**Suction pool cleaner: product brief**

**Who and why**
- For owners of family pools who want the floor and walls cleaned without a vacuum pole.
- It runs on the suction of the pool's own filter pump. It needs no electricity, and the dirt goes to the filter.
- The buyer is a pool-supply wholesaler that sells under its own label. It renegotiates the price each season and sends returns back at our cost.

**Goals**
- Moves by itself over floor and walls at 2 m/min or more.
- Gets itself off steps and out of corners, and rights itself after a fall.
- Takes in sand, leaves and stones up to 10 mm.
- The owner assembles it and changes its wearing part by hand, without tools.

**Limits**
- No more than 520 mm wide, to pass pool ladders and fit the carton.
- No more than 1.5 kg dry, without the long hose.
- Works in water 0.8 to 3 m deep.
- Must not scratch or mark a vinyl liner.
- Lives in chlorinated or salt water and in full sun.

**Must connect to**
- Pump flow of 3.8 to 4.5 m³/h, with 0.3 bar of suction at the cleaner.
- Standard sectional pool hose, nominal 38 mm, 10 m in all, in 1 m lengths. It measures 43.2 mm over its ribs, which have a pitch of 5.4 mm. The soft cuff's socket is 38.6 mm at its mouth and tapers 1 degree over 45 mm.
- The hose must not wind up as the cleaner wanders.

**Volume and cost**
- 50,000 a year.
- A low-priced product. Cost comes first once it cleans reliably.
- Processes and suppliers are open.

# The design

**What the water gives**

Everything this cleaner does has to come out of the pump's flow. At 4.5 m³/h that is 1.25 litres a second, and with 0.3 bar behind it there are 30,000 Pa × 0.00125 m³/s = 37.5 W. That is ample for a small turbine with gears and wheels, so power doesn't rule the turbine out. Grit does, together with the price: a gear train needs bearings, seals and a dozen more pieces, all running in sandy water. A hard flap valve would be simpler, but it knocks against its seat and jams on a twig.

I choose a soft tube with a flat waist. It stands in a flooded chamber that feels the hose's suction. The suction pulls the waist open, the flow through it then sucks it shut, and each time it shuts the moving water jerks the cleaner along. There are no bearings in the drive and only one piece that wears.

The tube leans 47 degrees to the floor, so 0.68 of each jerk points forward. Downstream of the diaphragm I put a rigid inner pipe, 212 mm long. Its water alone carries 1000 × 0.00125 × 0.212 = 0.27 N s when it is stopped, and the water in the hose adds to that. At my estimate of six beats a second, 2 m/min asks for 5.6 mm a beat. Only a tank will show whether I get it.

The diaphragm is TPU of about 70 Shore A and 150 mm long. At its flattest it measures 42 by 9.6 mm outside, with walls of 1.6 mm at the folds and 2 mm on the flats. Ribs on the outlet side keep the waist from being drawn into the pipe. The pipe's bore is 25.4 mm at its ends and 23.4 mm in the middle, where two moulding cores meet, so the flow there reaches 2.9 m/s.

Suction reaches the chamber through the gap between this pipe and an outer one, then through eight 4 mm ports (100 mm²) in the body's neck.

**Holding the floor without locking to it**

A skirt must hold the cleaner to floor and wall. If it sealed near its rim, at a radius of 184 mm, 0.3 bar over 0.106 m² would press it down with 3.2 kN and nothing would move. So the skirt has to leak, by a known amount.

I make it a shallow cone of soft TPU with a 2.4 mm web, whose rim rests on the floor with 36 teeth. Water enters between the teeth and through thirty holes, and 48 short runners keep the web from being sucked flat. I estimate 3000 mm² of opening. That gives 0.42 m/s, about 0.18 kPa with a flow coefficient of 0.7, and some 19 N of grip, or 13 N at 3.8 m³/h. The head weighs perhaps 2 N in water, so with friction above about 0.15 it should stay on a wall.

A fin on each tooth rises to 23 mm and rides up steps. Over the fins the disc measures 461 mm.

The disc turns loosely round a TPU foot pad, so that it can roll along a wall. Its 110 mm bore runs on a 107 mm neck, and it stretches 11% to pass the 122 mm sole. Eight slots in the sole give about 1700 mm², which is 0.7 m/s. The front and rear slots are 12.5 mm high, for stones; the other six are 8 mm.

**Staying on its feet**

The lean must survive a fall, so I put lift high, behind the tube, and weight low, in front of it. The float is a sealed shell of about 60 cm³, with roughly 0.4 N of net lift. The ballast is a 25 mm bar of 316 stainless steel, 45.2 mm long: 22.2 cm³, or 177 g. Plain steel would rust in the flooded pod, and lead doesn't belong in a family's pool. Two PP caps enclose the bar, so no metal can touch the liner.

At 3 m the float sees 0.3 bar. Taking its 35 mm side as a flat wall 2 mm thick, the stress is 0.03 × 35² / (2 × 2²) = 4.6 MPa, a tenth of ASA's yield of some 45 MPa.

A closed-rim wheel of 294 mm clips onto the hose and rolls it off edges.

**A wearing part the owner can reach**

The diaphragm could come out at the top, but then the owner would have to undo the hose joint. I take it out through the mouth instead. Seat, O-ring, diaphragm, retaining ring and inner pipe form one cassette, which slides straight in with no turn, so the soft tube is never wrung. Two side buttons on spring arms latch it in windows in the body. The 65 × 2.5 mm O-ring is squeezed by about 0.4 mm. A funnel in the neck guides the pipe home, and the pipe's collar passes the pull of each beat to the body: 0.03 MPa × 616 mm² = 18 N from steady suction, plus the stopped water's jerk, still to be measured.

To change it, the owner strips off the foot pad, presses both buttons and draws the cassette out. The pipe then pulls out with about 55 N, and ring and diaphragm follow.

**The joint that lets the hose turn**

The outer pipe turns on top of the neck so that the hose doesn't wind up. Steady suction over its 46.4 mm flange presses it down with at most 51 N. With friction of 0.2 at a radius of 20 mm, that is 0.2 N m for the hose to overcome. A ball bearing would turn more easily, but would corrode or cost too much. A flat HDPE washer is enough, at under 0.1 MPa.

Lifting the cleaner by its hose pulls the other way. With 1.3 kg of head, about 0.7 kg of trapped water and a factor of two for a jerk, that is 40 N on the ribs of the hand nut. They leave the flange 0.45 mm of end play. There is no seal, because the small leak only enters a gap that is flooded anyway.

**How the pieces are made**

At 50,000 a year every plastic piece except the bought hose is injection moulded, with its colour in the resin. ASA makes most of the rigid pieces, since it stands sun better than ABS. PP, in a grade stabilised against sun, makes the nut, caps, retaining ring and deflector. I avoid acetal, which chlorine attacks.

Body, float arm and weight bracket are one moulding, parted on the middle plane. Three pieces would need two more joints that carry load, and more work to assemble. The price is a large tool with a core from each end, and a bore that tapers both ways. The nut's thread is too deep to strip off a core, so it is turned after moulding. The ballast is sawn, tumbled and passivated. O-ring and hose are bought. No cables are needed.

Assembly starts with the ballast and its caps in the body. The float is welded, tested for leaks and snapped in. The cassette goes up the mouth; then come washer, outer pipe, nut and foot pad. The owner adds disc, hose and deflector.

**Against the brief**

- Width: 461 mm against 520. Met.
- Mass: about 1.3 kg against 1.5. Met on the estimate.
- Depth: the head stands less than 0.52 m high, against 0.8 m of water, and the float's wall is lightly stressed at 3 m. Met; each float's weld is tested for leaks.
- Hose: the pipe's 38.1 mm lands stretch the cuff's taper of 38.6 to 37.0 mm. Met on size; the pull that it holds is to be tested.
- Winding up: the joint is free, but whether the hose overcomes 0.2 N m is to be tested.
- Speed, walls, steps, corners and righting: to be tested from 3.8 to 4.5 m³/h at 0.3 bar. The beat, the diaphragm's wall and the balance of float against ballast must be settled in a tank before tools are cut.
- Sand, leaves and stones of 10 mm: to be tested. The foot's front and rear slots and the pipe pass the stones, but the disc's largest holes are 9 mm, so the rim has to ride over such a stone, and the diaphragm's waist, 5.6 mm high inside as moulded, has to open for it. If one sticks, the disc must stand higher or the waist be moulded wider open.
- Assembly and service without tools: met by the layout; hand forces are to be tested.
- Liner: in normal running only TPU slides on the floor, but the PP wheel touches steps and walls. Marking is to be tested.
- Water and sun: ASA and PP are chosen for both; the TPU still needs a polyether grade, stabilised against sun. Ageing is to be tested.
- Price: not costed; tools, pieces and assembly must be priced before release.

Two weak spots remain. I estimate that the diaphragm's folds strain by nearly 20% at full opening, so it will wear out, and a spare belongs in the box. Its life must be tested before release; if it is short, the folds need a thinner wall. The hand nut has no lock beyond its own tightness, which fades as PP creeps, so it still needs a catch on the neck.

design.py (build123d, millimetres) builds the pieces and their assembly, and ends with product, the parts list, where each made piece names the folder of its shop programs. Its other words: bodies: what moves as one, the first standing still; joins: how the copies of a body hold; joints: a tree, each at 0 in the pose drawn; holds_by: the pair that keeps a setting, or hand, or load; flexible: thin and springy; order: each copy with the way it comes from, and how far; show: about six seconds of the product at work; comes_out: pulls right out; limbs: a latch, tab or flap that bends as part of its piece; yearly: how many are made in a year; spec: the ratings, loads, sizes and flows of such a product; lead: screwed in along its way. Part 1 of 2:

FILE: design.py
"""Diaphragm suction pool cleaner. It leans, and travels, toward +y."""

import functools
import math

from build123d import *


# An outline is a list of corners (u, v, radius), anticlockwise.
# Side outlines are (y, z) over the floor; turned outlines are (radius, station along the tube).
DRAFT = math.tan(math.radians(0.75))
CORE_DRAFT = math.tan(math.radians(0.55))
PLAY = 0.2
GATE_ROOM = 0.4  # round a rim that carries a gate's scar

# Tube axis: station 0 lies in the top of the body's flange
LEAN = 47
FLANGE_TOP, FLANGE_UNDER = 39, 35.5
TUBE = Location((0, 10, FLANGE_TOP), (LEAN - 90, 0, 0))
FLOOR = Plane(TUBE.inverse())
SIDE = Plane(TUBE.inverse() * Plane.YZ.location)

# Finned disc: a shallow cone, which touches the floor with its teeth
DISC_TURN = 24.5
DISC_WEB, DISC_CREASE_R, DISC_FLAT_R = 2.4, 98, 184
DISC_BORE_R, HUB_RING_R, HUB_UNDER, HUB_TOP = 55, 68, 12.5, 16.5
NOTCH_R, TOOTH_R, TOOTH_WIDTH = 164, 203, 8
DISC_UNDERSIDE = [(HUB_RING_R + 6, HUB_UNDER, 30), (DISC_CREASE_R, 8, 0), (DISC_FLAT_R, 0, 100), (TOOTH_R + 1, 0, 0)]
FINS, FIN_THICK = 36, 2.4
FIN_OUTLINE = [(161, 3.2, 0), (DISC_FLAT_R, 1, 0), (TOOTH_R - 2, 1, 0), (TOOTH_R - 1, 0.5, 0), (232, 18.5, 2.8), (228, 23.5, 2.8)]
HOLE_GROUPS = 6
DISC_HOLES = [(87, 0, 9), (103, 30, 6), (127, 30, 6), (152, 20, 6), (152, 40, 6)]  # radius, angle, diameter
RUNNERS = [(86, 12, 10.2), (113, 12, 6.6), (139, 24, 4.2)]  # radius, count, height under the web
RUNNER_LENGTH, RUNNER_THICK, RUNNER_RAMP = 10, 2, 0.7

# Foot pad
PAD_WINDOW = [(23.5, -47), (56, -17), (57, 24), (31, 67)]  # right half, inside the lip
PAD_RIM, PAD_FRONT_RIM = 11.5, 8.5
PAD_WALL, LIP_GRIP = 3.5, 0.8  # the wall round the flange's edge, and how far the flange lifts the lip
PAD_UNDER, PAD_TOP = 30.5, 42
PAD_STEP_Y, PAD_STEP = 55, 2.2
NECK_R, NECK_WALL = 53.5, 2.5
BLOCK_X, BLOCK_Y, BLOCK_LENGTH, BLOCK_UNDER = 63, 7, 16, HUB_TOP + 0.6
TREAD_R, SOLE_R, SOLE_UNDER, SOLE_TOP = 56, 61, 9, HUB_UNDER - 0.5
SLOT, FRONT_SLOT, REAR_SLOT = (18, 8), (26, HUB_UNDER), (38, HUB_UNDER)  # width, height; front and rear pass stones of 12 mm
SLOTS = [REAR_SLOT, *[SLOT] * 3, FRONT_SLOT, *[SLOT] * 3]

# Body: barrel, wings and bands
SHOULDER, NECK_TOP = 190, 208.5
BARREL = [(40.2, -48), (38.3, 20), (37.1, 65), (36.2, 100), (35, 135), (33.1, 170), (31.5, SHOULDER)]
WALL, WEB, RIB = 2.8, 3, 2.2
THREAD_R, THREAD_ROOT_R, THREAD_PLAY, NECK_BORE_R = 27, 25.1, 0.3, 22.5  # a trapezoidal thread, 54 x 4
THREAD_PITCH, THREAD_FROM, THREAD_FLANK, THREAD_TURNS = 4, SHOULDER + 4.5, math.tan(math.radians(15)), 3
SEAT_STOP, SEAT_BORE_R = 52, 35.1
BORE = [(37, -60), (SEAT_BORE_R + 0.5, SEAT_STOP - 15), (SEAT_BORE_R + 0.12, SEAT_STOP - 12), (SEAT_BORE_R, SEAT_STOP), (33.8, SEAT_STOP),
        (33.3, 100), (32.2, 135), (30.3, 170), (28.9, SHOULDER - WALL)]
LOWER_BAND = [(0, -40.6), (15, -37.6), (27, -30.2), (37, -22.2), (47, -16)]  # across the tube
LOWER_BAND_AT, LOWER_BAND_TILT, LOWER_BAND_WIDTH = 28.2, 15, 5.4
WING_X, WING_SLANT = 57, math.tan(math.radians(6))  # the rear wall leans little, so that its root stays thin
WING_BLEND = 4
WING = [(19, 70, 3), (26, 63, 4), (76, 84, 90), (99, 83.5, 1), (95, 107, 20), (125, 151.5, 0)]
WING_POCKET = [(22.6, 70.2, 1), (26.7, 66.2, 1), (75.5, 86.8, 80), (95.8, 86.3, 1), (92.2, 107.8, 20), (116, 142.5, 0.4)]
WING_CREST = [(54.5, 24, 72), (33.5, 121, 151), (29, 98, 85)]  # three points of its outer face
UPPER_BAND = [(68, 179.3, 0), (96, 179.8, 40), (168, 149.5, 0)]
UPPER_BAND_Y, UPPER_BAND_R = 128, 36

# Float and its cradle
FLOAT_OUTLINE = [(73, 176), (69, 185), (58, 189.5), (40, 189.5), (20, 184), (5, 175), (-2, 166), (3, 159.5), (22, 155), (45, 154), (60, 158), (70, 167)]
FLOAT_CENTRE = (43, 169)
LEDGE_X, LEDGE = 1.5, 1  # the web in the middle of cradle and pod
CATCH_Y, CATCH_LENGTH, CATCH = 38, 36, 0.6  # above and below the float, the cradle's web snaps into its groove
FLOAT_WALL, FLOAT_REBATE = 2.5, 1.2
FLOAT_RIM_X, WELD_RIDGE = LEDGE_X + 0.05, 0.3  # the halves close up as the weld melts the ridge
CATCH_PLAY = 0.3  # of the catches in the float's groove, once it is welded
RIGHT_RIM_X = 2 * LEDGE_X + WELD_RIDGE + CATCH_PLAY - FLOAT_RIM_X
FLOAT_DOME = [(0.98, 7.9), (0.84, 15.3), (0.69, 17.8), (0.48, 19), (0.3, 19.2)]  # share of the outline, x
CRADLE = [(3.2, 0), (2.9, 5), (1.7, 8.5)]  # wall, x
CRADLE_NOSE = [(-8, 165, 0.8), (-1, 159.5, 0), (-2.6, 166, 0), (3.6, 175.4, 0)]
ARM_WEB = [(71, 167, 0), (84, 164, 0), (104, 181, 0), (84, 188, 80), (66, 190, 0), (74.5, 180, 0)]
ARM_STRUT = [(80, 162, 0), (86, 179.3, 0)]
ARM_RIBS = [(78.5, 187.5, 181, 7.5), (85.5, 186.3, 181.3, 7.8), (92.5, 184.3, 181, 8)]  # y, top at the spine, top at the rim, reach in x

# Weight bracket and pod
CAP_OUTLINE = [(118, 17, 13), (152.6, 18.5, 10), (134.6, 52.5, 14), (108, 56.5, 5)]
POD_X, CAP_X = 23, 24.5
CAP_WALL = 1.5
CLIP_SIDES = [(2, 0.47), (3, 0.36)]  # side of the outline, share of its length
CLIP_WIDTH, CLIP_REACH, CLIP_BARB, CLIP_PLAY = 10, 10, 0.5, 0.15
BALLAST_AT, BALLAST_R, BALLAST_X = (129.2, 31.9), 12.5, CAP_X - CAP_WALL - 2 * PLAY  # 25 mm bar
CRUSH_RIB, CRUSH, CRUSH_ANGLES = 1.2, 0.04, (28, 194, 272)  # ribs that grip the bar: width, squeeze and places
BRACKET = [(94.8, 96, 0), (115.5, 13.8, 16), (168.5, 15.2, 26), (171, 89, 250), (164.4, 152, 0), (140, 152, 0)]
BRACKET_PLAN = [(0, 85, 0), (28, 85, 0), (POD_X, 110, 30), (POD_X, 148, 10), (7, 172, 0), (0, 176, 0)]
BRACKET_POCKET = [(97.3, 99, 0), (108.9, 53.2, 0.5), (111.4, 58.4, 4), (136.6, 55.2, 17), (141.1, 47, 1), (166.3, 47, 2), (167.7, 89, 240), (161, 156, 0), (120, 156, 0)]
NOSE_POCKET = [(145.3, 17.6, 0.8), (154.2, 18.9, 21), (166, 31, 21), (166.2, 44, 2), (142.9, 44, 1), (151, 28.6, 12)]
UPPER_WINDOW = [(140, 139), (131, 124), (130.5, 104), (136, 89.5), (146, 82.5), (155.5, 85.5), (161, 99), (160, 118), (152, 137)]
LOWER_WINDOW = [(108, 66.5, 2), (136, 62, 16), (145, 51, 2), (155, 51, 2), (157, 60, 4), (100, 103, 0)]
POD_RIBS = [(117, 64, 58.2, POD_X - 1.5), (128, 62, 56.4, POD_X - 1.5)]

# Side inserts: the two buttons that latch the cassette of seat, diaphragm and inner pipe in the body
INSERT_OUTLINE = [(-4, 40.6, 1), (24, 40.6, 4), (26.5, 56, 7), (7, 55, 22)]
INSERT_X, INSERT_THICK, INSERT_RIDGE, INSERT_ROOM = 37, 2, 0.4, 0.5
INSERT_RIDGES = [(11, 43.5, 17), (13, 46.6, 16), (15, 49.7, 13), (17, 52.6, 7)]  # y, z, length
BEZEL_X, BEZEL = 38.8, [1.8, 1.2, 1.2, 2.2]  # its face, and its width at each side
SILL_X, SILL_RAMP = 37.6, 2.2  # the window's lower edge, on which the button rests
INSERT_BEVELS = [0.8, 0.1, 0.1, 0.1]  # of the button's sides; the lower one, 30 degrees, is its lead-in over the sill
CHANNEL = [(-12.8, -25), (8.8, -25), (8.4, 11), (-12.5, 1)]  # the button's way up from the mouth: across the tube, station
LATCH_Y, LATCH_Z, LATCH_LENGTH, LATCH_HEIGHT = 15, 47.5, 10, 7
HOOK_THICK, HOOK_BARB, HOOK_NOSE = 1.3, 0.55, 2
POST_PITCH, POST_THICK, POST_HEIGHT = 14.4, 1.6, 5

# Diaphragm, whose stations count from its inlet face
DIAPHRAGM_AT, DIAPHRAGM_LENGTH = 14, 150
INLET_R, INLET_COLLAR_R, INLET_FLANGE_R, INLET_FLANGE, INLET_LENGTH = 16, 19.8, 24, 7, 23
SEAL_BEAD_R, SEAL_BEADS = 21.6, (11, 15, 19)
OUTLET_R, OUTLET_AT, SOCKET_AT, SOCKET_GRIP = 18, 130, 134, 0.15
RING_AT, RING_WIDTH, RING_R, RING_WALL, RING_LAND = 140, 5, 17, 2.2, 1
# station, half width, half thickness, wall at the folds, wall on the flats
WAIST = [(INLET_LENGTH, 18, 18, 2.2, 2.2), (35, 18.6, 15.5, 2, 2), (50, 19.9, 10.8, 1.8, 1.9), (66, 20.9, 6.8, 1.6, 1.9), (82, 21, 4.8, 1.6, 2),
         (96, 20.9, 5.8, 1.6, 2.3), (108, 20, 10, 1.9, 2.6), (120, 18.2, 14.6, 2.4, 2.8), (OUTLET_AT, 16.6, 16.6, 2.9, 2.9)]
WAIST_RIBS, WAIST_RIB_PITCH = 6, 4.6
WAIST_RIB = [(3, 98, 0), (10, 99, 1.5), (17, 116, 10), (17, OUTLET_AT + 1, 0), (3, OUTLET_AT + 1, 0)]

# Diaphragm seat, with its O-ring 65 x 2.5 and the two spring arms that carry the buttons
SEAT_R, SEAT_WALL, SEAT_RIM_R, SEAT_UNDER = 21.2, 2.4, SEAT_BORE_R - 0.3, SEAT_STOP - 8
SEAT_TOP = SEAT_STOP - 0.3  # so that the buttons can spring out over their sills
SEAT_STEP = DIAPHRAGM_AT + SEAL_BEADS[-1] - 1  # the diaphragm's last bead springs out over it
O_RING_CORD, O_RING_AT, GROOVE_R, GROOVE_WIDTH = 2.5, SEAT_UNDER + SEAT_WALL + 1.7, 33, 3.4
LUG_X, LUG_THICK, LUG_WIDTH, LUG_ROOT = 27.4, 2.8, 17.6, SEAT_UNDER - 1.6
LATCH_CATCH, POST_END = LUG_X + 0.2, LUG_X + LUG_THICK - 0.25

# Inner pipe, and the funnel in the body's neck that locates it
INNER_R, INNER_BORE_R = 14, 12.7
INNER_FROM, INNER_TO = DIAPHRAGM_AT + SOCKET_AT, 360
INNER_BEAD, INNER_BEAD_AT = 0.3, 3
LOCATOR_R, LOCATOR_AT, LOCATOR_SLOPE, LOCATOR_LAND = INNER_R + 0.3, 193, 0.7, 3.2
FUNNEL = [(LOCATOR_R + (LOCATOR_AT - BORE[-1][1]) / LOCATOR_SLOPE, BORE[-1][1]), (LOCATOR_R, LOCATOR_AT)]
NECK_BORE = [(LOCATOR_R, LOCATOR_AT), (LOCATOR_R + 0.05, LOCATOR_AT + LOCATOR_LAND), (NECK_BORE_R - 0.2, SHOULDER + 0.6), (NECK_BORE_R, NECK_TOP - 0.4), (NECK_BORE_R + 0.3, NECK_TOP)]
STOP_R, STOP_RIM, STOP_PLAY = 16.2, 1.4, 0.7
STOP_AT = LOCATOR_AT - (STOP_R - LOCATOR_R) * LOCATOR_SLOPE - STOP_PLAY
PORTS, PORT_D, PORT_CIRCLE_R = 8, 4, 19.2

# Swivel: thrust washer, outer pipe and hand nut
WASHER_BORE_R, WASHER_R, WASHER_THICK, WASHER_PILOT = 16.7, THREAD_ROOT_R, 2, 2.5
WASHER_TOP, SWIVEL_FLANGE_R, SWIVEL_FLANGE = NECK_TOP + WASHER_THICK, 23.2, 3
PIPE_R, PIPE_BORE_R = 38.1 / 2, 16.7  # the male end for a 38 mm (1 1/2 in) pool hose
PIPE_FROM, PIPE_TO = WASHER_TOP + PLAY, 376
SERRATIONS, SERRATION_PITCH, SERRATION_DEPTH = 4, 6, 0.8
NUT_FROM, NUT_TO, NUT_TURNS = SHOULDER + 1, 251, THREAD_TURNS + 1
NUT_SKIN = [(31.6, NUT_FROM), (28.8, 220), (22.9, NUT_TO)]
NUT_CLAMP_R, NUT_BORE_R, NUT_ROOT_R, NUT_RELIEF = SWIVEL_FLANGE_R + 0.5, THREAD_ROOT_R + THREAD_PLAY, THREAD_R + THREAD_PLAY, 1.5 * THREAD_PITCH
NUT_THREAD_FROM = THREAD_FROM - 2 * THREAD_PITCH + PLAY - 0.02  # so that it bears on the underside of the neck's thread
FLUTES, FLUTE_DEPTH, FLUTE_FROM = 10, 1.1, 193.5

# Standard sectional pool hose, nominal 38 mm, whose cuff's socket tapers 1 degree
CUFF_FROM, CUFF_TO = 334, 379
CUFF_R, CUFF_SOCKET_R, CUFF_TAPER = 22.4, 19.3, math.tan(math.radians(1))
HOSE_R, HOSE_ROOT_R, HOSE_WALL, HOSE_PITCH = 21.6, 19.8, 0.9, 5.4
HOSE_ROLL = 24
HOSE_BENDS = [(76, 16), (240, 49)]  # radius, angle; the deflector rides on the straight between them
HOSE_STRAIGHT = 9 * HOSE_PITCH
HOSE_RIBS = int((sum(radius * math.radians(angle) for radius, angle in HOSE_BENDS) + HOSE_STRAIGHT) / HOSE_PITCH)

# Deflector
DEFLECTOR_ALONG, DEFLECTOR_TURN = 10 * HOSE_PITCH, 2
RIM_R, RIM_THICK, RIM_HEIGHT, RIM_PARTING = 147, 3.4, 8, 2.3
HUB_R, HUB_WALL, HUB_FROM, HUB_TO, HUB_GAP, HUB_BEAD = HOSE_R + 0.6, 2.6, -15, 20, 34, 1.4
LIP_LENGTH, LIP_FLARE = 7, 35
SPOKES, SPOKE_WIDTH, SPOKE_THICK, FLARE_R = 3, 14, 2.6, 42
SPOKE_PATH = [(HUB_R + 1.5, 0), (45, 1), (70, 7.5), (95, 16), (116, 19), (133, 14), (RIM_R - 1.8, 1.8)]  # middle of its wall
SPOKE_KEEL = [(HUB_R + 1.2, -6), (46, -5), (72, 1.5), (96, 10), (116, 13), (132, 8.8), (RIM_R - 2.2, -1.5)]
SPOKE_CREST = [(56, 3.3), (82, 16.6), (102, 17.7)]


def grown(corners, by):
    """The outline moved outward by one size, or by one size for each side."""
    count = len(corners)
    by = by if isinstance(by, list) else [by] * count
    points = [Vector(c[0], c[1]) for c in corners]
    ways = [(points[(k + 1) % count] - points[k]).normalized() for k in range(count)]
    moved = []
    for k, (_, _, radius) in enumerate(corners):
        turn = ways[k - 1].cross(ways[k]).Z
        point = points[k] + (ways[k - 1] * by[k] - ways[k] * by[k - 1]) / turn
        moved.append((point.X, point.Y, radius and max(radius + math.copysign(1, turn) * (by[k] + by[k - 1]) / 2, 0.2)))
    return moved


def strip(path, thick):
    """The outline of a wall of that thickness along an open path."""
    sides = []
    for way in (path, path[::-1]):
        first, last = ((Vector(*b[:2]) - Vector(*a[:2])).normalized() * thick / 2 for a, b in (way[:2], way[-2:]))
        bends = grown(way, thick / 2)[1:-1] if len(way) > 2 else []
        sides += [(way[0][0] + first.Y, way[0][1] - first.X, 0), *bends, (way[-1][0] + last.Y, way[-1][1] - last.X, 0)]
    return sides


def oblong(u, v, length, height, radius=0):
    return [(u + a * length / 2, v + b * height / 2, radius) for a, b in ((-1, -1), (1, -1), (1, 1), (-1, 1))]


def sharp(points):
    return [(u, v, 0) for u, v in points]


def outline(corners, plane=Plane.XZ):
    """A sketch of straight sides and round corners."""
    points, arcs = [Vector(c[0], c[1]) for c in corners], []
    for k, (point, (_, _, radius)) in enumerate(zip(points, corners)):
        back, ahead = (points[k - 1] - point).normalized(), (points[(k + 1) % len(points)] - point).normalized()
        half = math.radians(back.get_angle(ahead)) / 2
        reach, rise = radius / math.tan(half), radius / math.sin(half) - radius
        arcs.append((point + back * reach, point + (back + ahead).normalized() * rise, point + ahead * reach) if radius else (point,))
    edges = []
    for arc, following in zip(arcs, arcs[1:] + arcs[:1]):
        edges += [Edge.make_three_point_arc(*arc)] if len(arc) == 3 else []
        edges.append(Edge.make_line(arc[-1], following[0]))
    return plane * Face(Wire(edges))


def oval(points, by, plane):
    """A sketch within a smooth curve through the points, moved outward."""
    points, steps = [Vector(*p) for p in points], [0]
    for a, b in zip(points, points[1:] + points[:1]):
        steps.append(steps[-1] + (b - a).length)
    curve = Edge.make_spline(points, periodic=True, parameters=steps)
    moved = [p + curve.tangent_at(p).cross(Vector(0, 0, 1)) * by for p in points]
    return plane * Face(Wire([Edge.make_spline(moved, periodic=True, parameters=steps)]))


def drafted(corners, start, end, plane=SIDE, slope=DRAFT):
    """The two end sketches of a prism that narrows from start to end; a negative slope widens it."""
    return [outline(corners, plane.offset(start)), outline(grown(corners, -abs(end - start) * slope), plane.offset(end))]


def across(y):
    """The upright plane across the cleaner at y, in the tube's frame."""
    return Plane(FLOOR.location * Plane.XZ.offset(-y).location)


def cross_rib(y, spine, rim, reach):
    """The end sketches of a rib that falls from the middle plane to a rim."""
    return [outline(oblong(y, (top + rim - 2) / 2, RIB - 2 * x * DRAFT, top - rim + 2), SIDE.offset(x)) for x, top in ((0, spine), (reach, rim + 0.3))]


def mirrored(piece):
    with BuildPart() as other_hand:
        add(piece.mirror(Plane.YZ))
    return other_hand.part


def pad_polygon(by, front, radius):
    """The pad's window, moved outward; the straight front side has a size of its own."""
    corners = sharp(PAD_WINDOW + [(-x, y) for x, y in PAD_WINDOW[::-1]])
    return [(x, y, radius) for x, y, _ in grown(corners, [by, by, by, front, by, by, by, by])]


# The flange under the foot pad's lip, and the slot that a side insert hooks into
FLANGE_PLAN = pad_polygon(PAD_RIM - PAD_WALL, PAD_FRONT_RIM - PAD_WALL, 3)
LATCH_SLOT = oblong(LATCH_Y, LATCH_Z, LATCH_LENGTH + 2 * PLAY, LATCH_HEIGHT + PLAY)
LATCH = SIDE.from_local_coords((LATCH_Y, LATCH_Z))
LUG_END = LATCH.Z - LUG_WIDTH / 2


def runner(radius, height):
    """A short rib under the disc, with a ramp at each end."""
    top, foot = height + DISC_WEB / 2, RUNNER_LENGTH / 2
    head, fall = foot + top * RUNNER_RAMP, height / (DISC_FLAT_R - radius)
    with BuildPart() as rib:
        extrude(outline([(radius - foot, 0, 3), (radius + foot, 0, 3), (radius + head, top - head * fall, 0), (radius - head, top + head * fall, 0)]), RUNNER_THICK, both=True)
        loft(drafted(oblong(radius, 0, 4 * head, RUNNER_THICK), HUB_TOP, -1, Plane.XY), ruled=True, mode=Mode.INTERSECT)
    return rib.part


def make_finned_disc():
    """The skirt that holds the cleaner to floor and wall. It turns loosely round the foot pad, and its fins lift it over steps."""
    web_top = HUB_UNDER + DISC_WEB
    groove = [(DISC_BORE_R + 2.6, HUB_UNDER, 0), (DISC_BORE_R + 3.2, HUB_TOP - DISC_WEB, 0.8), (HUB_RING_R - 2.2, HUB_TOP - DISC_WEB, 0.8), (HUB_RING_R - 0.5, HUB_UNDER, 0)]
    upper_side = [(r, z + DISC_WEB, radius) for r, z, radius in DISC_UNDERSIDE[::-1]]
    section = [(DISC_BORE_R, HUB_UNDER, 0), *groove, *DISC_UNDERSIDE, *upper_side, (HUB_RING_R + 0.6, web_top, 0.4), (HUB_RING_R - 0.4, HUB_TOP, 0.8), (DISC_BORE_R + 0.2, HUB_TOP, 1)]
    notch = Vector(NOTCH_R, 0).rotate(Axis.Z, 180 / FINS)
    tooth = [Vector(TOOTH_R, -TOOTH_WIDTH / 2), Vector(TOOTH_R, TOOTH_WIDTH / 2), notch]
    rim = [(p.X, p.Y, 2) for p in (corner.rotate(Axis.Z, 360 * k / FINS) for k in range(FINS) for corner in tooth)]
    with BuildPart() as fin:
        extrude(outline(FIN_OUTLINE), FIN_THICK, both=True)
        loft(drafted(oblong(TOOTH_R, 0, 100, FIN_THICK), 0, 25, Plane.XY), ruled=True, mode=Mode.INTERSECT)
    with BuildPart() as disc:
        revolve(outline(section), Axis.Z)
        extrude(outline(rim, Plane.XY), HUB_TOP + 1, both=True, mode=Mode.INTERSECT)
        with PolarLocations(0, FINS):
            add(fin.part)
        # Runners keep the web off the floor, so that water and dirt come in between the teeth and through every hole; they are short, so that the disc still curls
        for radius, count, height in RUNNERS:
            rib = runner(radius, height)
            with PolarLocations(0, count, 180 / count):
                add(rib)
        for radius, angle, diameter in DISC_HOLES:
            with PolarLocations(radius, HOLE_GROUPS, angle):
                Cylinder(diameter / 2, 3 * HUB_TOP, mode=Mode.SUBTRACT)
    return disc.part


def make_foot_pad():
    """The soft foot: its lip wraps the body's flange, its neck is the disc's axle, and its sole slides on the floor."""
    bore_r = NECK_R - NECK_WALL
    with BuildPart() as relief:  # under the flange, round the neck that it seals on
        extrude(outline(grown(FLANGE_PLAN, 0.1), Plane.XY.offset(FLANGE_UNDER)), FLANGE_UNDER - PAD_UNDER - NECK_WALL, dir=(0, 0, -1))
        Cylinder(NECK_R - 0.3, 2 * PAD_TOP, mode=Mode.SUBTRACT)
        split(bisect_by=Plane.XZ.offset(NECK_WALL - PAD_STEP_Y + 3), keep=Keep.TOP)
    with BuildPart() as pad:
        loft(drafted(pad_polygon(PAD_RIM, PAD_FRONT_RIM, 6), PAD_UNDER, PAD_TOP, Plane.XY), ruled=True)
        fillet(pad.edges().group_by(Axis.Z)[-1], 4)
        fillet(pad.edges().group_by(Axis.Z)[0], 2)
        extrude(outline(sharp([(PAD_STEP_Y, 0), (90, 0), (90, PAD_UNDER + PAD_STEP + 0.5), (PAD_STEP_Y, PAD_UNDER + PAD_STEP)]), Plane.YZ), 80, both=True, mode=Mode.SUBTRACT)
        # Neck and sole
        sole = [(TREAD_R, 0, 1.5), (TREAD_R + 0.3, SOLE_UNDER - 2, 2), (SOLE_R - 0.1, SOLE_UNDER, 0.8), (SOLE_R, SOLE_TOP - 0.6, 0.8), (NECK_R, SOLE_TOP, 0.5)]
        revolve(outline([(bore_r - 1, 0, 0), *sole, (NECK_R, PAD_UNDER + 1, 0), (bore_r - 1, PAD_UNDER + 1, 0)]), Axis.Z)
        # Side blocks, which keep the disc down in its track
        block = [(bore_r, -2), (NECK_R + 0.1, -2), (NECK_R + 0.3, BLOCK_Y), (BLOCK_X, BLOCK_Y), (BLOCK_X - 0.2, BLOCK_Y + BLOCK_LENGTH),
                 (BLOCK_X - NECK_WALL, BLOCK_Y + BLOCK_LENGTH), (BLOCK_X - NECK_WALL - 0.3, BLOCK_Y + NECK_WALL), (bore_r, BLOCK_Y + NECK_WALL)]
        for side in (1, -1):
            extrude(outline([(side * x, y, 0) for x, y in block], Plane.XY.offset(BLOCK_UNDER)), PAD_UNDER + 1 - BLOCK_UNDER, dir=(0, 0, 1))
        # Groove for the flange, the window above it and the mouth below
        extrude(outline(grown(FLANGE_PLAN, 0.1), Plane.XY.offset(FLANGE_UNDER)), FLANGE_TOP - FLANGE_UNDER - LIP_GRIP, dir=(0, 0, 1), mode=Mode.SUBTRACT)
        add(relief.part, mode=Mode.SUBTRACT)
        loft(drafted(pad_polygon(0, 0, 2), FLANGE_TOP - 2, PAD_TOP + 1, Plane.XY, -0.1), ruled=True, mode=Mode.SUBTRACT)
        revolve(outline(sharp([(0, -1), (bore_r + 0.3, -1), (bore_r - 0.2, FLANGE_UNDER + 1), (0, FLANGE_UNDER + 1)])), Axis.Z, mode=Mode.SUBTRACT)
        # Slots in the sole for water and dirt
        for k, (width, height) in enumerate(SLOTS):
            slot = [(-width / 2 - 1, -1, 0), (width / 2 + 1, -1, 0), (width / 2, height, 1), (-width / 2, height, 1)]
            extrude(Rot(0, 0, 360 * k / len(SLOTS)) * outline(slot, Plane.XZ.offset(NECK_R)), 10, both=True, mode=Mode.SUBTRACT)
    return pad.part


def crush_ribs(start, end, lead):
    """Ribs along the ballast that its bar flattens as it is pressed in; they ramp up from start over the length lead."""
    tip, root = BALLAST_R - CRUSH, BALLAST_R + 0.9
    way = math.copysign(1, end - start)
    side = sharp([(root, start), (BALLAST_R + 0.4, start), (tip, start + way * lead), (tip, end), (root, end)])
    with BuildPart() as rib:
        extrude(outline(side), CRUSH_RIB / 2, both=True)
    return [Plane.YZ.location * Location(BALLAST_AT, angle) * rib.part for angle in CRUSH_ANGLES]


@functools.cache
def button_channel():
    """The way up from the mouth to the right button's window. It clocks the cassette, and its ramp presses the button in."""
    ramp = [(30, 20), (SILL_X + SILL_RAMP, 20), (SILL_X + SILL_RAMP, FLANGE_UNDER - 0.2), (SILL_X, FLANGE_TOP), (SILL_X - 0.3, 56), (30, 56)]
    with BuildPart() as channel:
        extrude(outline(sharp(CHANNEL), Plane.YZ), WING_X, dir=(1, 0, 0))
        extrude(outline(sharp(ramp), across(0)), 60, both=True, mode=Mode.INTERSECT)
    return channel.part


def ports():
    """The holes through the funnel that let the hose's suction into the chamber."""
    port = Pos(PORT_CIRCLE_R, 0, SHOULDER - WALL) * Cone(PORT_D / 2, PORT_D / 2 + 0.1, 9, align=(Align.CENTER, Align.CENTER, Align.MIN), mode=Mode.PRIVATE)
    return [Rot(0, 0, 360 * (k + 0.5) / PORTS) * port for k in range(PORTS)]


@functools.cache
def body_half():
    """The right half of the body, which is split on its middle plane for moulding."""
    middle = Plane(origin=(0, 0, 0), x_dir=(0, -1, 0), z_dir=(-1, 0, 0))

    with BuildPart() as flange:
        rear, second, third, front = FLANGE_PLAN[:4]
        plan = [(0, rear[1], 0), (rear[0], rear[1] + 0.3, 3), second, third, (front[0], front[1] - 0.4, 3), (0, front[1], 0)]
        extrude(outline(plan, FLOOR.offset(FLANGE_UNDER)), FLANGE_TOP, dir=FLOOR.z_dir)
        crown = sharp([(0, 0), (2 * NECK_R, 0), (2 * NECK_R, FLANGE_TOP - 2 * NECK_R * CORE_DRAFT), (0, FLANGE_TOP)])
        extrude(outline(crown, across(0)), 100, both=True, mode=Mode.INTERSECT)

    with BuildPart() as wing:
        fall = WING_X - 10
        loft([outline(grown(WING, [fall * DRAFT] * 5 + [fall * WING_SLANT]), SIDE.offset(10)), outline(WING, SIDE.offset(WING_X))], ruled=True)
        loft(drafted(WING_POCKET, WING_X + 1, 9), ruled=True, mode=Mode.SUBTRACT)
        a, b, c = (FLOOR.from_local_coords(p) for p in WING_CREST)
        split(bisect_by=Plane(origin=a, z_dir=(c - a).cross(b - a)), keep=Keep.BOTTOM)

    with BuildPart() as lower_band:
        tilted = Plane(Location((0, 0, LOWER_BAND_AT), (-LOWER_BAND_TILT, 0, 0)))
        for share, rise in ((0.96, -0.5), (1, 0), (0.96, 0.5)):
            with BuildSketch(tilted.offset(rise * LOWER_BAND_WIDTH)):
                with BuildLine():
                    crest = [(x * share, y * share) for x, y in LOWER_BAND]
                    Spline(*crest)
                    Polyline(crest[-1], (30, -13), (0, -13), crest[0])
                make_face()
        loft()

    with BuildPart() as upper_band:
        loft(drafted(strip(UPPER_BAND, WEB + 0.4), 0, UPPER_BAND_R + 2), ruled=True)
        with BuildSketch(FLOOR.offset(134)):
            with Locations((0, UPPER_BAND_Y)):
                Circle(UPPER_BAND_R)
            with Locations((0, 100)):
                Rectangle(2 * CRADLE[-1][1] - 1, 52)
            fillet([v for v in vertices() if 85 < v.Y < 100], 22)
        extrude(amount=60, mode=Mode.INTERSECT)

    with BuildPart() as cradle:
        loft([oval(FLOAT_OUTLINE, wall, SIDE.offset(x)) for wall, x in CRADLE], ruled=True)
        loft(drafted(CRADLE_NOSE, 0, CRADLE[-1][1] - 0.5), ruled=True)
        # The strap narrows under the float
        extrude(outline(sharp([(2.8, 150), (12, 150), (12, 167)]), across(40)), 60, both=True, mode=Mode.SUBTRACT)

    with BuildPart() as float_seat:
        extrude(oval(FLOAT_OUTLINE, PLAY, SIDE), WEB, both=True)
        extrude(outline(oblong(CATCH_Y, FLOAT_CENTRE[1], CATCH_LENGTH, 60), SIDE), WEB, both=True, mode=Mode.SUBTRACT)
        extrude(oval(FLOAT_OUTLINE, -CATCH, SIDE), WEB, both=True)

    with BuildPart() as bracket:
        loft(drafted(BRACKET, 0, 29), ruled=True)
        extrude(outline(BRACKET_PLAN, FLOOR), 160, dir=FLOOR.z_dir, mode=Mode.INTERSECT)
        for pocket in (BRACKET_POCKET, NOSE_POCKET):
            loft(drafted(pocket, WEB / 2, 30, slope=-DRAFT), ruled=True, mode=Mode.SUBTRACT)
        for rib in POD_RIBS:
            loft(cross_rib(*rib), ruled=True)
        extrude(oval(UPPER_WINDOW, 0, SIDE), WEB, both=True, mode=Mode.SUBTRACT)
        extrude(outline(LOWER_WINDOW, SIDE), WEB, both=True, mode=Mode.SUBTRACT)
        loft(drafted(grown(CAP_OUTLINE, GATE_ROOM), LEDGE_X, 30, slope=-CORE_DRAFT), ruled=True, mode=Mode.SUBTRACT)
        extrude(outline(grown(CAP_OUTLINE, -LEDGE), SIDE), WEB, both=True, mode=Mode.SUBTRACT)
        # Teeth on the pod's web grip the ballast
        for angle in CRUSH_ANGLES:
            tooth = [(BALLAST_R - CRUSH, 0), (BALLAST_R + 2, 0), (BALLAST_R + 2, LEDGE_X), (BALLAST_R + 0.4, LEDGE_X), (BALLAST_R - CRUSH, LEDGE_X / 2)]
            extrude(SIDE.location * Location(BALLAST_AT, angle) * outline(sharp(tooth)), CRUSH_RIB, both=True)

    with BuildPart() as half:
        # Barrel, neck and foot flange
        with BuildSketch(middle):
            with BuildLine():
                Spline(*BARREL)
                Polyline(BARREL[-1], (THREAD_ROOT_R, SHOULDER + 0.7), (THREAD_ROOT_R, NECK_TOP - 0.4), (THREAD_ROOT_R - 0.4, NECK_TOP), (0, NECK_TOP), (0, BARREL[0][1]), BARREL[0])
            make_face()
        revolve(axis=Axis.Z, revolution_arc=180)
        split(bisect_by=FLOOR.offset(FLANGE_UNDER + 1), keep=Keep.TOP)
        add(flange.part)
        fillet([e for e in half.edges() if e.center().X > 20 and e.length > 100 and abs(FLOOR.to_local_coords(e.center()).Z - FLANGE_TOP) < 1], 1.5)
        # Wing, blended into the barrel, and the lower band with its point at the rear
        add(wing.part)
        add(lower_band.part)
        fillet(half.edges().filter_by(lambda e: e.length > 100 and e.center().X > 30).sort_by(Axis.Y)[0], WING_BLEND)
        loft([outline(sharp([(0, -tip), (width, -36), (0, -36)]), Plane.XY.offset(at)) for tip, width, at in ((39.8, 7, 38.5), (37.2, 1, 53))], ruled=True)
        # Upper band and float arm
        add(upper_band.part)
        add(cradle.part)
        extrude(outline(ARM_WEB, SIDE), WEB / 2, dir=(1, 0, 0))
        for rib in ARM_RIBS:
            loft(cross_rib(*rib), ruled=True)
        loft(drafted(strip(ARM_STRUT, RIB), 0, CRADLE[-1][1] - 1.5), ruled=True)
        loft([oval(FLOAT_OUTLINE, GATE_ROOM + x * DRAFT, SIDE.offset(LEDGE_X + x)) for x in (0, 12)], ruled=True, mode=Mode.SUBTRACT)
        add(float_seat.part, mode=Mode.SUBTRACT)
        add(bracket.part)
        # Bezel, window and channel for the button
        bezel = grown([*sharp(corner[:2] for corner in INSERT_OUTLINE[:2]), *INSERT_OUTLINE[2:]], BEZEL)
        loft([outline(grown(bezel, [0.2, 2, 2, 2]), SIDE.offset(BEZEL_X - 4)), outline(bezel, SIDE.offset(BEZEL_X))], ruled=True)
        loft(drafted(grown(INSERT_OUTLINE, [0.05, *[INSERT_ROOM] * 3]), BEZEL_X + 1, 32), ruled=True, mode=Mode.SUBTRACT)
        add(button_channel(), mode=Mode.SUBTRACT)
        # Bore, the funnel that leads the inner pipe into the neck, and its ports
        revolve(outline(sharp([(0, BORE[0][1]), *BORE, FUNNEL[0], *NECK_BORE, (0, NECK_TOP)]), middle), Axis.Z, mode=Mode.SUBTRACT)
        add(ports(), mode=Mode.SUBTRACT)
    return half.part


def thread_width(radius, play):
    """The width of the neck's ridge at that radius, widened by play."""
    return THREAD_PITCH / 2 - PLAY + play - (2 * radius - THREAD_R - NUT_BORE_R) * THREAD_FLANK


def thread_ridge(crest_r, play, station, half_turns):
    """A right-hand ridge that starts at the rear of the tube, half a turn at a time."""
    root_r = THREAD_ROOT_R - 0.3
    root, crest = (thread_width(radius, play) / 2 for radius in (root_r, crest_r))
    section = outline(sharp([(root_r, -root), (crest_r, -crest), (crest_r, crest), (root_r, root)]))
    half_turn = Solid.sweep(section, Edge.make_helix(THREAD_PITCH, THREAD_PITCH / 2, THREAD_ROOT_R), is_frenet=True)
    return [Pos(0, 0, station + k * THREAD_PITCH / 2) * Rot(0, 0, 180 * k - 90) * half_turn for k in range(half_turns)]


@functools.cache
def neck_thread():
    with BuildPart() as thread:
        add(thread_ridge(THREAD_R, 0, THREAD_FROM, 2 * THREAD_TURNS))
    return thread.part


def make_body():
    """The flooded chamber round the diaphragm, with the float arm above and the weight bracket below."""
    with BuildPart() as body:
        add(body_half())
        mirror(about=Plane.YZ)
        add(neck_thread())
    return body.part


def float_sections(inset):
    """The sections of a float half, inset from its skin."""
    sections = [oval(FLOAT_OUTLINE, -inset, Plane.YZ.offset(FLOAT_RIM_X))]
    for share, x in FLOAT_DOME:
        points = [tuple(c + (p - c) * share for p, c in zip(point, FLOAT_CENTRE)) for point in FLOAT_OUTLINE]
        rise = x / FLOAT_DOME[-1][1]
        sections.append(oval(points, -inset * share, Plane.YZ.offset(PLAY + x - 0.8 * inset * rise**2)))
    return sections


@functools.cache
def float_shell():
    with BuildPart() as shell:
        loft(float_sections(0))
        loft(float_sections(FLOAT_WALL), mode=Mode.SUBTRACT)
    return shell.part


def make_right_float_half():
    """Its lip is welded air-tight into the other half's rebate, and floors the groove for the cradle's catches. The float is tried for leaks before it is fitted."""
    tip = -FLOAT_RIM_X - FLOAT_REBATE
    lip = [(RIGHT_RIM_X, LEDGE + PLAY, FLOAT_WALL - 0.2), (tip + WELD_RIDGE, LEDGE + PLAY + 0.06, FLOAT_WALL - 0.28), (tip, 1.6, 1.9)]  # x, and the insets of its two sides
    with BuildPart() as dome:
        add(float_shell())
        split(bisect_by=Plane.YZ.offset(RIGHT_RIM_X), keep=Keep.TOP)
    with BuildPart() as half:
        loft([oval(FLOAT_OUTLINE, -outer, Plane.YZ.offset(x)) for x, outer, _ in lip], ruled=True)
        loft([oval(FLOAT_OUTLINE, -inner, Plane.YZ.offset(x)) for x, _, inner in lip], ruled=True, mode=Mode.SUBTRACT)
        add(dome.part)
    return half.part


def make_left_float_half():
    with BuildPart() as half:
        add(mirrored(float_shell()))
        extrude(oval(FLOAT_OUTLINE, -LEDGE - 0.08, Plane.YZ), FLOAT_RIM_X + FLOAT_REBATE, dir=(-1, 0, 0), mode=Mode.SUBTRACT)
    return half.part


def clip_places():
    """Where the caps clip together: on the skin of their skirts, with z pointing outward."""
    places = []
    for side, share in CLIP_SIDES:
        start, end = (Vector(0, *corner[:2]) for corner in (CAP_OUTLINE * 2)[side:side + 2])
        places.append(Plane(origin=start + (end - start) * share, x_dir=(1, 0, 0), z_dir=(end - start).cross(Vector(1, 0, 0))))
    return places


def clip_way(place):
    """The axis that lies nearest to the normal of the skirt there."""
    return max((Vector(0, y, z) for y, z in ((1, 0), (-1, 0), (0, 1), (0, -1))), key=place.z_dir.dot)


def clip_window(place):
    """The opening in the left cap's skirt that takes a barb."""
    barb, way = place.from_local_coords((-CLIP_REACH - HOOK_NOSE / 2, 0, CLIP_BARB / 2 - CAP_WALL)), clip_way(place)
    return outline(oblong(0, 0, HOOK_NOSE + 2 * CLIP_PLAY, CLIP_WIDTH * place.z_dir.dot(way) + 1.4), Plane(origin=barb, x_dir=(1, 0, 0), z_dir=way))


@functools.cache
def weight_cap():
    """Its ribs grip the end of the ballast, so that neither rattles."""
    ribs = crush_ribs(CAP_X - 12, CAP_X - CAP_WALL + 0.2, 4)
    with BuildPart() as cap:
        loft(drafted(CAP_OUTLINE, LEDGE_X, CAP_X, Plane.YZ, CORE_DRAFT), ruled=True)
        fillet(cap.edges().group_by(Axis.X)[-1], 2)
        loft(drafted(grown(CAP_OUTLINE, -CAP_WALL), LEDGE_X, CAP_X - CAP_WALL, Plane.YZ, CORE_DRAFT), ruled=True, mode=Mode.SUBTRACT)
        fillet(cap.edges().filter_by_position(Axis.X, CAP_X - CAP_WALL - 0.1, CAP_X - CAP_WALL + 0.1), 0.4)
        add(ribs)
    return cap.part


def make_right_weight_cap():
    """Its two hooks reach through the pod, above and behind the ballast, and clip into the left cap."""
    back, root = -CAP_WALL - PLAY, CAP_X - CAP_WALL / 2
    hook = [(root, -CAP_WALL + 0.3), (LEDGE_X, -CAP_WALL + 0.3), (LEDGE_X, back), (-CLIP_REACH, back), (-CLIP_REACH, CLIP_BARB - CAP_WALL), (-CLIP_REACH - 0.4, CLIP_BARB - CAP_WALL),
            (-CLIP_REACH - HOOK_NOSE, back - 0.3), (-CLIP_REACH - HOOK_NOSE, back - HOOK_THICK + 0.2), (root, back - HOOK_THICK - 0.2)]
    with BuildPart() as clip:
        extrude(outline(sharp(hook)), CLIP_WIDTH, both=True)
        loft(drafted(oblong(0, 0, CLIP_WIDTH + 0.5, 10), CAP_X, -2 * CLIP_REACH, Plane.YZ, CORE_DRAFT), ruled=True, mode=Mode.INTERSECT)
    with BuildPart() as cap:
        add(weight_cap())
        with Locations(*clip_places()):
            add(clip.part)
    return cap.part


def make_left_weight_cap():
    with BuildPart() as cap:
        add(mirrored(weight_cap()))
        for place in clip_places():
            extrude(clip_window(place), 2 * CAP_WALL, both=True, mode=Mode.SUBTRACT)
    return cap.part


def make_ballast():
    """A length of solid bar; 316, because the pod floods with chlorinated or salt water."""
    with BuildPart() as slug:
        with BuildSketch(Plane.YZ):
            Circle(BALLAST_R)
        extrude(amount=BALLAST_X, both=True)
    return slug.part


@functools.cache
def make_right_side_insert():
    """A ridged button. It stands on two posts on the seat's spring arm, in which its hooks catch; pressed in by 1.8 mm, with about 9 N, it clears the sill of its window."""
    face, catch = INSERT_X + INSERT_THICK, LATCH_CATCH
    with BuildPart() as hooks:
        for side in (1, -1):
            out = LATCH_HEIGHT / 2
            hook = [(INSERT_X + 0.5, out), (catch, out), (catch, out + HOOK_BARB), (catch - 0.4, out + HOOK_BARB), (catch - HOOK_NOSE, out - 0.3),
                    (catch - HOOK_NOSE, out - HOOK_THICK + 0.15), (INSERT_X + 0.5, out - HOOK_THICK)]
            extrude(outline([(x, LATCH_Z + side * z, 0) for x, z in hook], Plane.XZ.offset(-LATCH_Y)), LATCH_LENGTH, both=True)
        loft(drafted(oblong(LATCH_Y, LATCH_Z, LATCH_LENGTH, 2 * LATCH_HEIGHT), face, catch - 2 * HOOK_NOSE, Plane.YZ, CORE_DRAFT), ruled=True, mode=Mode.INTERSECT)
    with BuildPart() as insert:
        # The arm swings the button downward as it is pressed in, so its lower edge is bevelled to spring out over the sill
        bevelled = grown(INSERT_OUTLINE, [-bevel for bevel in INSERT_BEVELS])
        loft([outline(corners, Plane.YZ.offset(x)) for corners, x in ((INSERT_OUTLINE, INSERT_X), (INSERT_OUTLINE, SILL_X), (bevelled, face))], ruled=True)
        for y, z, length in INSERT_RIDGES:
            loft(drafted(oblong(y, z, length, 1.7, 0.7), face, face + INSERT_RIDGE, Plane.YZ, 0.8), ruled=True)
        for side in (1, -1):
            loft(drafted(oblong(LATCH_Y + side * POST_PITCH / 2, LATCH_Z, POST_THICK, POST_HEIGHT), INSERT_X + 0.5, POST_END, Plane.YZ), ruled=True)
        add(hooks.part)
    return insert.part


def make_left_side_insert():
    return mirrored(make_right_side_insert())


def make_diaphragm_seat():
    """The wall between mouth and chamber; the diaphragm's inlet collar seals in its bore, and an O-ring in its rim."""
    low, floor = DIAPHRAGM_AT + INLET_FLANGE, SEAT_UNDER + SEAT_WALL
    under, over = O_RING_AT - GROOVE_WIDTH / 2, O_RING_AT + GROOVE_WIDTH / 2
    collar = [(SEAT_R + 0.7, low, 0), (SEAT_R + SEAT_WALL, low, 0), (SEAT_R + SEAT_WALL + 0.5, SEAT_UNDER, 0.6)]
    rim = [(SEAT_RIM_R - 0.05, SEAT_UNDER, 0), (SEAT_RIM_R, under, 0), (GROOVE_R, under + 0.05, 0.3), (GROOVE_R, over - 0.05, 0.3), (SEAT_RIM_R, over, 0),
           (SEAT_RIM_R - 0.05, SEAT_TOP - 0.3, 0), (SEAT_RIM_R - 0.3, SEAT_TOP, 0), (GROOVE_R - 1.6, SEAT_TOP, 0), (GROOVE_R - 1.9, floor, 0.6)]
    bore = [(SEAL_BEAD_R + 0.3, floor, 0.8), (SEAL_BEAD_R + 0.1, SEAT_STEP + 0.4, 0), (SEAT_R - 0.1, SEAT_STEP, 0), (SEAT_R + 0.1, low + 1.2, 0)]
    with BuildPart() as seat:
        revolve(Rot(0, 0, 90) * outline(collar + rim + bore), Axis.Z)
        for side in (1, -1):
            loft(drafted(oblong(side * (LUG_X + LUG_THICK / 2), LATCH.Y, LUG_THICK, LUG_WIDTH + 0.8), SEAT_UNDER + 0.5, LUG_END, Plane.XY, CORE_DRAFT), ruled=True)
            # A flare eases the arm's root
            loft(drafted(oblong(side * (LUG_X + LUG_THICK / 2), LATCH.Y, LUG_THICK + 1.2, LUG_WIDTH + 2), SEAT_UNDER + 0.3, LUG_ROOT + 0.1, Plane.XY, 0.36), ruled=True)
        extrude(outline(LATCH_SLOT, SIDE), SEAT_BORE_R, both=True, mode=Mode.SUBTRACT)
    return seat.part


def make_o_ring():
    """Stretched 1.5% into its groove; the body's bore squeezes it 16%."""
    with BuildPart() as ring:
        Torus(GROOVE_R + O_RING_CORD / 2, O_RING_CORD / 2)
    return ring.part


def waist_sections(hollow):
    """Sections that flatten from the round inlet to the waist, and fill out again to the outlet; the folds stay round, so that they last."""
    turns = [2 * math.pi * k / 24 for k in range(24)]
    sections = []
    for at, wide, thick, fold, flat in WAIST:
        wide, thick = wide - fold * hollow, thick - flat * hollow
        points = [Vector((wide - thick) * math.tanh(3 * math.cos(t)) / math.tanh(3) + thick * math.cos(t), thick * math.sin(t), at) for t in turns]
        sections.append(Face(Wire([Edge.make_spline(points, periodic=True, parameters=list(range(len(turns) + 1)))])))
    return sections


def make_diaphragm():
    """The drive: a soft tube whose flat waist is pulled open by the chamber's suction and sucked shut by the flow, about six times a second."""
    beads = [corner for at in SEAL_BEADS for corner in ((INLET_COLLAR_R, at - 1.5, 0), (SEAL_BEAD_R, at - 0.6, 0.4), (SEAL_BEAD_R, at + 0.6, 0.4), (INLET_COLLAR_R, at + 1.5, 0))]
    inlet = [(INLET_R + 2.5, 0, 0), (INLET_COLLAR_R + 0.5, 0, 0.8), (INLET_FLANGE_R, INLET_FLANGE - 2, 1), (INLET_FLANGE_R, INLET_FLANGE, 0), (INLET_COLLAR_R, INLET_FLANGE, 0),
             *beads, (INLET_COLLAR_R, INLET_LENGTH, 1), (INLET_R, INLET_LENGTH, 0), (INLET_R + 0.3, 4, 4)]
    grip_r, bead = INNER_R - SOCKET_GRIP, SOCKET_AT + INNER_BEAD_AT
    outlet = [(INNER_BORE_R + 0.8, OUTLET_AT, 0), (OUTLET_R - 0.5, OUTLET_AT, 0), (OUTLET_R, OUTLET_AT + 2, 0), (OUTLET_R, RING_AT, 0), (RING_R, RING_AT, 0),
              (RING_R, RING_AT + RING_WIDTH, 0), (OUTLET_R, RING_AT + RING_WIDTH, 0), (OUTLET_R, DIAPHRAGM_LENGTH, 2), (grip_r + 0.9, DIAPHRAGM_LENGTH, 0),
              (grip_r, DIAPHRAGM_LENGTH - 1, 0), (grip_r, bead + 1.5, 0), (grip_r + INNER_BEAD, bead, 0), (grip_r, SOCKET_AT, 0), (INNER_BORE_R, SOCKET_AT, 0)]
    with BuildPart() as ribs:
        for k in range(WAIST_RIBS):
            x = (k - (WAIST_RIBS - 1) / 2) * WAIST_RIB_PITCH
            extrude(outline(WAIST_RIB, Plane.YZ.offset(x)), 0.9, both=True)
        Cylinder(OUTLET_R - 0.8, 2 * OUTLET_AT, mode=Mode.INTERSECT)
        mirror(about=Plane.XZ)
    with BuildPart() as diaphragm:
        loft(waist_sections(0))
        # Ribs keep the waist from being drawn into the outlet
        add(ribs.part)
        loft(waist_sections(1), mode=Mode.SUBTRACT)
        revolve(Rot(0, 0, 10) * outline(inlet), Axis.Z)
        revolve(Rot(0, 0, 10) * outline(outlet), Axis.Z)
    return diaphragm.part


def make_retaining_ring():
    """Its narrow land pinches the diaphragm's outlet collar on the inner pipe, behind the pipe's bead; the pipe goes in and out with about 55 N."""
    width, land_r = RING_WIDTH - PLAY, RING_R - 0.04
    bore = [(RING_R + 0.6, width, 0), (land_r, (width + RING_LAND) / 2, 0), (land_r, (width - RING_LAND) / 2, 0), (RING_R + 0.6, 0, 0)]
    with BuildPart() as ring:
        revolve(outline([(RING_R + RING_WALL, 0, 0), (RING_R + RING_WALL - 0.1, width, 0.3), *bore]), Axis.Z)
    return ring.part


def cored(bore_r, start, end):
    """A pipe's bore from end to start: two cores that taper and meet half-way."""
    return [(bore_r, end), (bore_r - (end - start) / 2 * CORE_DRAFT, (start + end) / 2), (bore_r, start)]


def make_inner_pipe():
    """Carries the flow from the diaphragm to the hose. It slides straight into the body's funnel and is free to turn there, so the diaphragm is never wrung; its collar takes the pull of each beat."""
    bead = INNER_FROM + INNER_BEAD_AT
    stop = [(INNER_R, STOP_AT - STOP_RIM - 0.3), (STOP_R, STOP_AT - STOP_RIM), (STOP_R, STOP_AT), (INNER_R, STOP_AT + (STOP_R - INNER_R) * LOCATOR_SLOPE)]
    skin = [(INNER_R - 0.3, INNER_FROM), (INNER_R + INNER_BEAD, bead), (INNER_R, bead + 1.5), *stop, (INNER_R, INNER_TO - 1), (INNER_R - 0.3, INNER_TO)]
    with BuildPart() as pipe:
        revolve(Rot(0, 0, 90) * outline(sharp(skin + cored(INNER_BORE_R, INNER_FROM, INNER_TO))), Axis.Z)
    return pipe.part


def make_thrust_washer():
    """Bears the suction that pulls the outer pipe toward the body. Its pilot centres it in the neck, and the nut clamps its rim as a gasket."""
    pilot_r = NECK_BORE_R - PLAY
    pilot = [(pilot_r - 1.8, 0), (pilot_r - 1.7, -WASHER_PILOT), (pilot_r - 0.5, -WASHER_PILOT), (pilot_r - 0.05, 0.8 - WASHER_PILOT), (pilot_r, 0)]
    top = [(WASHER_R - 0.05, WASHER_THICK), (WASHER_BORE_R + 0.4, WASHER_THICK), (WASHER_BORE_R + 0.05, WASHER_THICK - 0.3)]
    with BuildPart() as washer:
        revolve(outline(sharp([(WASHER_BORE_R, 0), *pilot, (WASHER_R, 0), *top])), Axis.Z)
    return washer.part


def socket_r(station):
    return CUFF_SOCKET_R - (station - CUFF_FROM) * CUFF_TAPER

def make_outer_pipe():
    """The swivel. The soft cuff of a 38 mm sectional pool hose stretches over its serrated tip, whose lands have the full 38.1 mm."""
    top = PIPE_FROM + SWIVEL_FLANGE
    skin = [(SWIVEL_FLANGE_R, PIPE_FROM), (SWIVEL_FLANGE_R, top - 0.25), (PIPE_R, top)]
    for k in range(SERRATIONS, 0, -1):
        at = PIPE_TO - k * SERRATION_PITCH
        skin += [(PIPE_R, at), (PIPE_R, at + SERRATION_PITCH / 2), (PIPE_R - SERRATION_DEPTH, at + SERRATION_PITCH)]
    with BuildPart() as pipe:
        revolve(Rot(0, 0, 90) * outline(sharp(skin + cored(PIPE_BORE_R, PIPE_FROM, PIPE_TO))), Axis.Z)
    return pipe.part


@functools.cache
def nut_blank():
    """The hand nut as it is moulded, with a plain bore."""
    lip_r, ribs_from = PIPE_R + 0.3, PIPE_FROM + SWIVEL_FLANGE + PLAY
    cone = [(lip_r, NUT_TO), (lip_r + 0.1, NUT_TO - 3), (NUT_CLAMP_R - 0.3, 233), (NUT_CLAMP_R, WASHER_TOP)]
    room = [*cone, (NUT_BORE_R - 0.2, WASHER_TOP), (NUT_BORE_R + 0.1, NUT_FROM + 1.4), (NUT_ROOT_R + 0.3, NUT_FROM)]
    with BuildPart() as flute:
        for radius, at in NUT_SKIN:
            floor, mouth = Vector(radius - FLUTE_DEPTH, 0), Vector(radius + 0.6, 0)
            with BuildSketch(Plane.XY.offset(at)):
                with BuildLine():
                    arc = ThreePointArc(*(floor.rotate(Axis.Z, 80 / FLUTES * k) for k in (-1, 0, 1)))
                    Polyline(arc @ 1, *(mouth.rotate(Axis.Z, 100 / FLUTES * k) for k in (1, -1)), arc @ 0)
                make_face()
        loft()
        split(bisect_by=Plane.XY.offset(FLUTE_FROM), keep=Keep.TOP)
    with BuildPart() as rib:  # it runs out in the cone below the lip, so that the core draws freely
        loft(drafted(oblong(lip_r + 3.7, 0, 6.4, 1.6), ribs_from, cone[1][1], Plane.XY, -CORE_DRAFT), ruled=True)
        revolve(outline(sharp([(0, WASHER_TOP), *((r + 1, at) for r, at in cone[:0:-1]), (0, cone[1][1])])), Axis.Z, mode=Mode.INTERSECT)
    with BuildPart() as nut:
        with BuildSketch(Plane.XZ):
            with BuildLine():
                ThreePointArc(*NUT_SKIN)
                Polyline(NUT_SKIN[-1], *room, NUT_SKIN[0])
            make_face()
        revolve(axis=Axis.Z)
        with PolarLocations(0, FLUTES, 180 / FLUTES):
            add(flute.part, mode=Mode.SUBTRACT)
        with PolarLocations(0, FLUTES, 90 / FLUTES):
            add(rib.part)
    return nut.part


def make_hand_nut():
    """Clamps the thrust washer on the body's neck; the ends of its inner ribs trap the outer pipe's flange, with play."""
    with BuildPart() as nut:
        add(nut_blank())
        # Three turns of thread, 1.6 mm deep in the neck's, are too deep to strip off a core, so they are cut into a relief
        add(thread_ridge(NUT_ROOT_R, 2 * PLAY, NUT_THREAD_FROM, 2 * THREAD_TURNS + 4), mode=Mode.SUBTRACT)
        with Locations((0, 0, WASHER_TOP - NUT_RELIEF / 2)):
            Cylinder(NUT_ROOT_R + 0.05, NUT_RELIEF, mode=Mode.SUBTRACT)
    return nut.part


def hose_frame(along):
    """The frame that lies that far along the hose from its cuff."""
    frame = Pos(0, 0, CUFF_TO) * Rot(0, 0, HOSE_ROLL)
    for (radius, angle), straight in zip(HOSE_BENDS, (HOSE_STRAIGHT, 0)):
        turn = min(max(math.degrees(along / radius), 0), angle)
        along -= radius * math.radians(angle)
        frame *= Pos(0, radius, 0) * Rot(-turn, 0, 0) * Pos(0, -radius, min(max(along, 0), straight))
        along -= straight
    return frame


def hose_rings(cuff, inset):
    wave = [(0.1, HOSE_ROOT_R), (0.28, HOSE_R), (0.72, HOSE_R), (0.9, HOSE_ROOT_R)]
    rings = [(Pos(0, 0, at) * Rot(0, 0, HOSE_ROLL), radius) for radius, at in cuff]
    rings += [(hose_frame((k + share) * HOSE_PITCH), radius - inset) for k in range(HOSE_RIBS) for share, radius in wave]
    return [Face(Wire.make_circle(radius, Plane(frame))) for frame, radius in rings]


def make_hose():
    """The cuff and the first two bends of the 10 m of hose that lead to the pool's pump."""
    with BuildPart() as hose:
        loft(hose_rings([(CUFF_R, CUFF_FROM), (CUFF_R - 0.3, CUFF_TO - 4), (HOSE_R - 1, CUFF_TO - 2)], 0), ruled=True)
        loft(hose_rings([(CUFF_R - 1.8, CUFF_FROM), *((socket_r(at), at) for at in (CUFF_FROM + 5, CUFF_TO - 2))], HOSE_WALL), ruled=True, mode=Mode.SUBTRACT)
    return hose.part
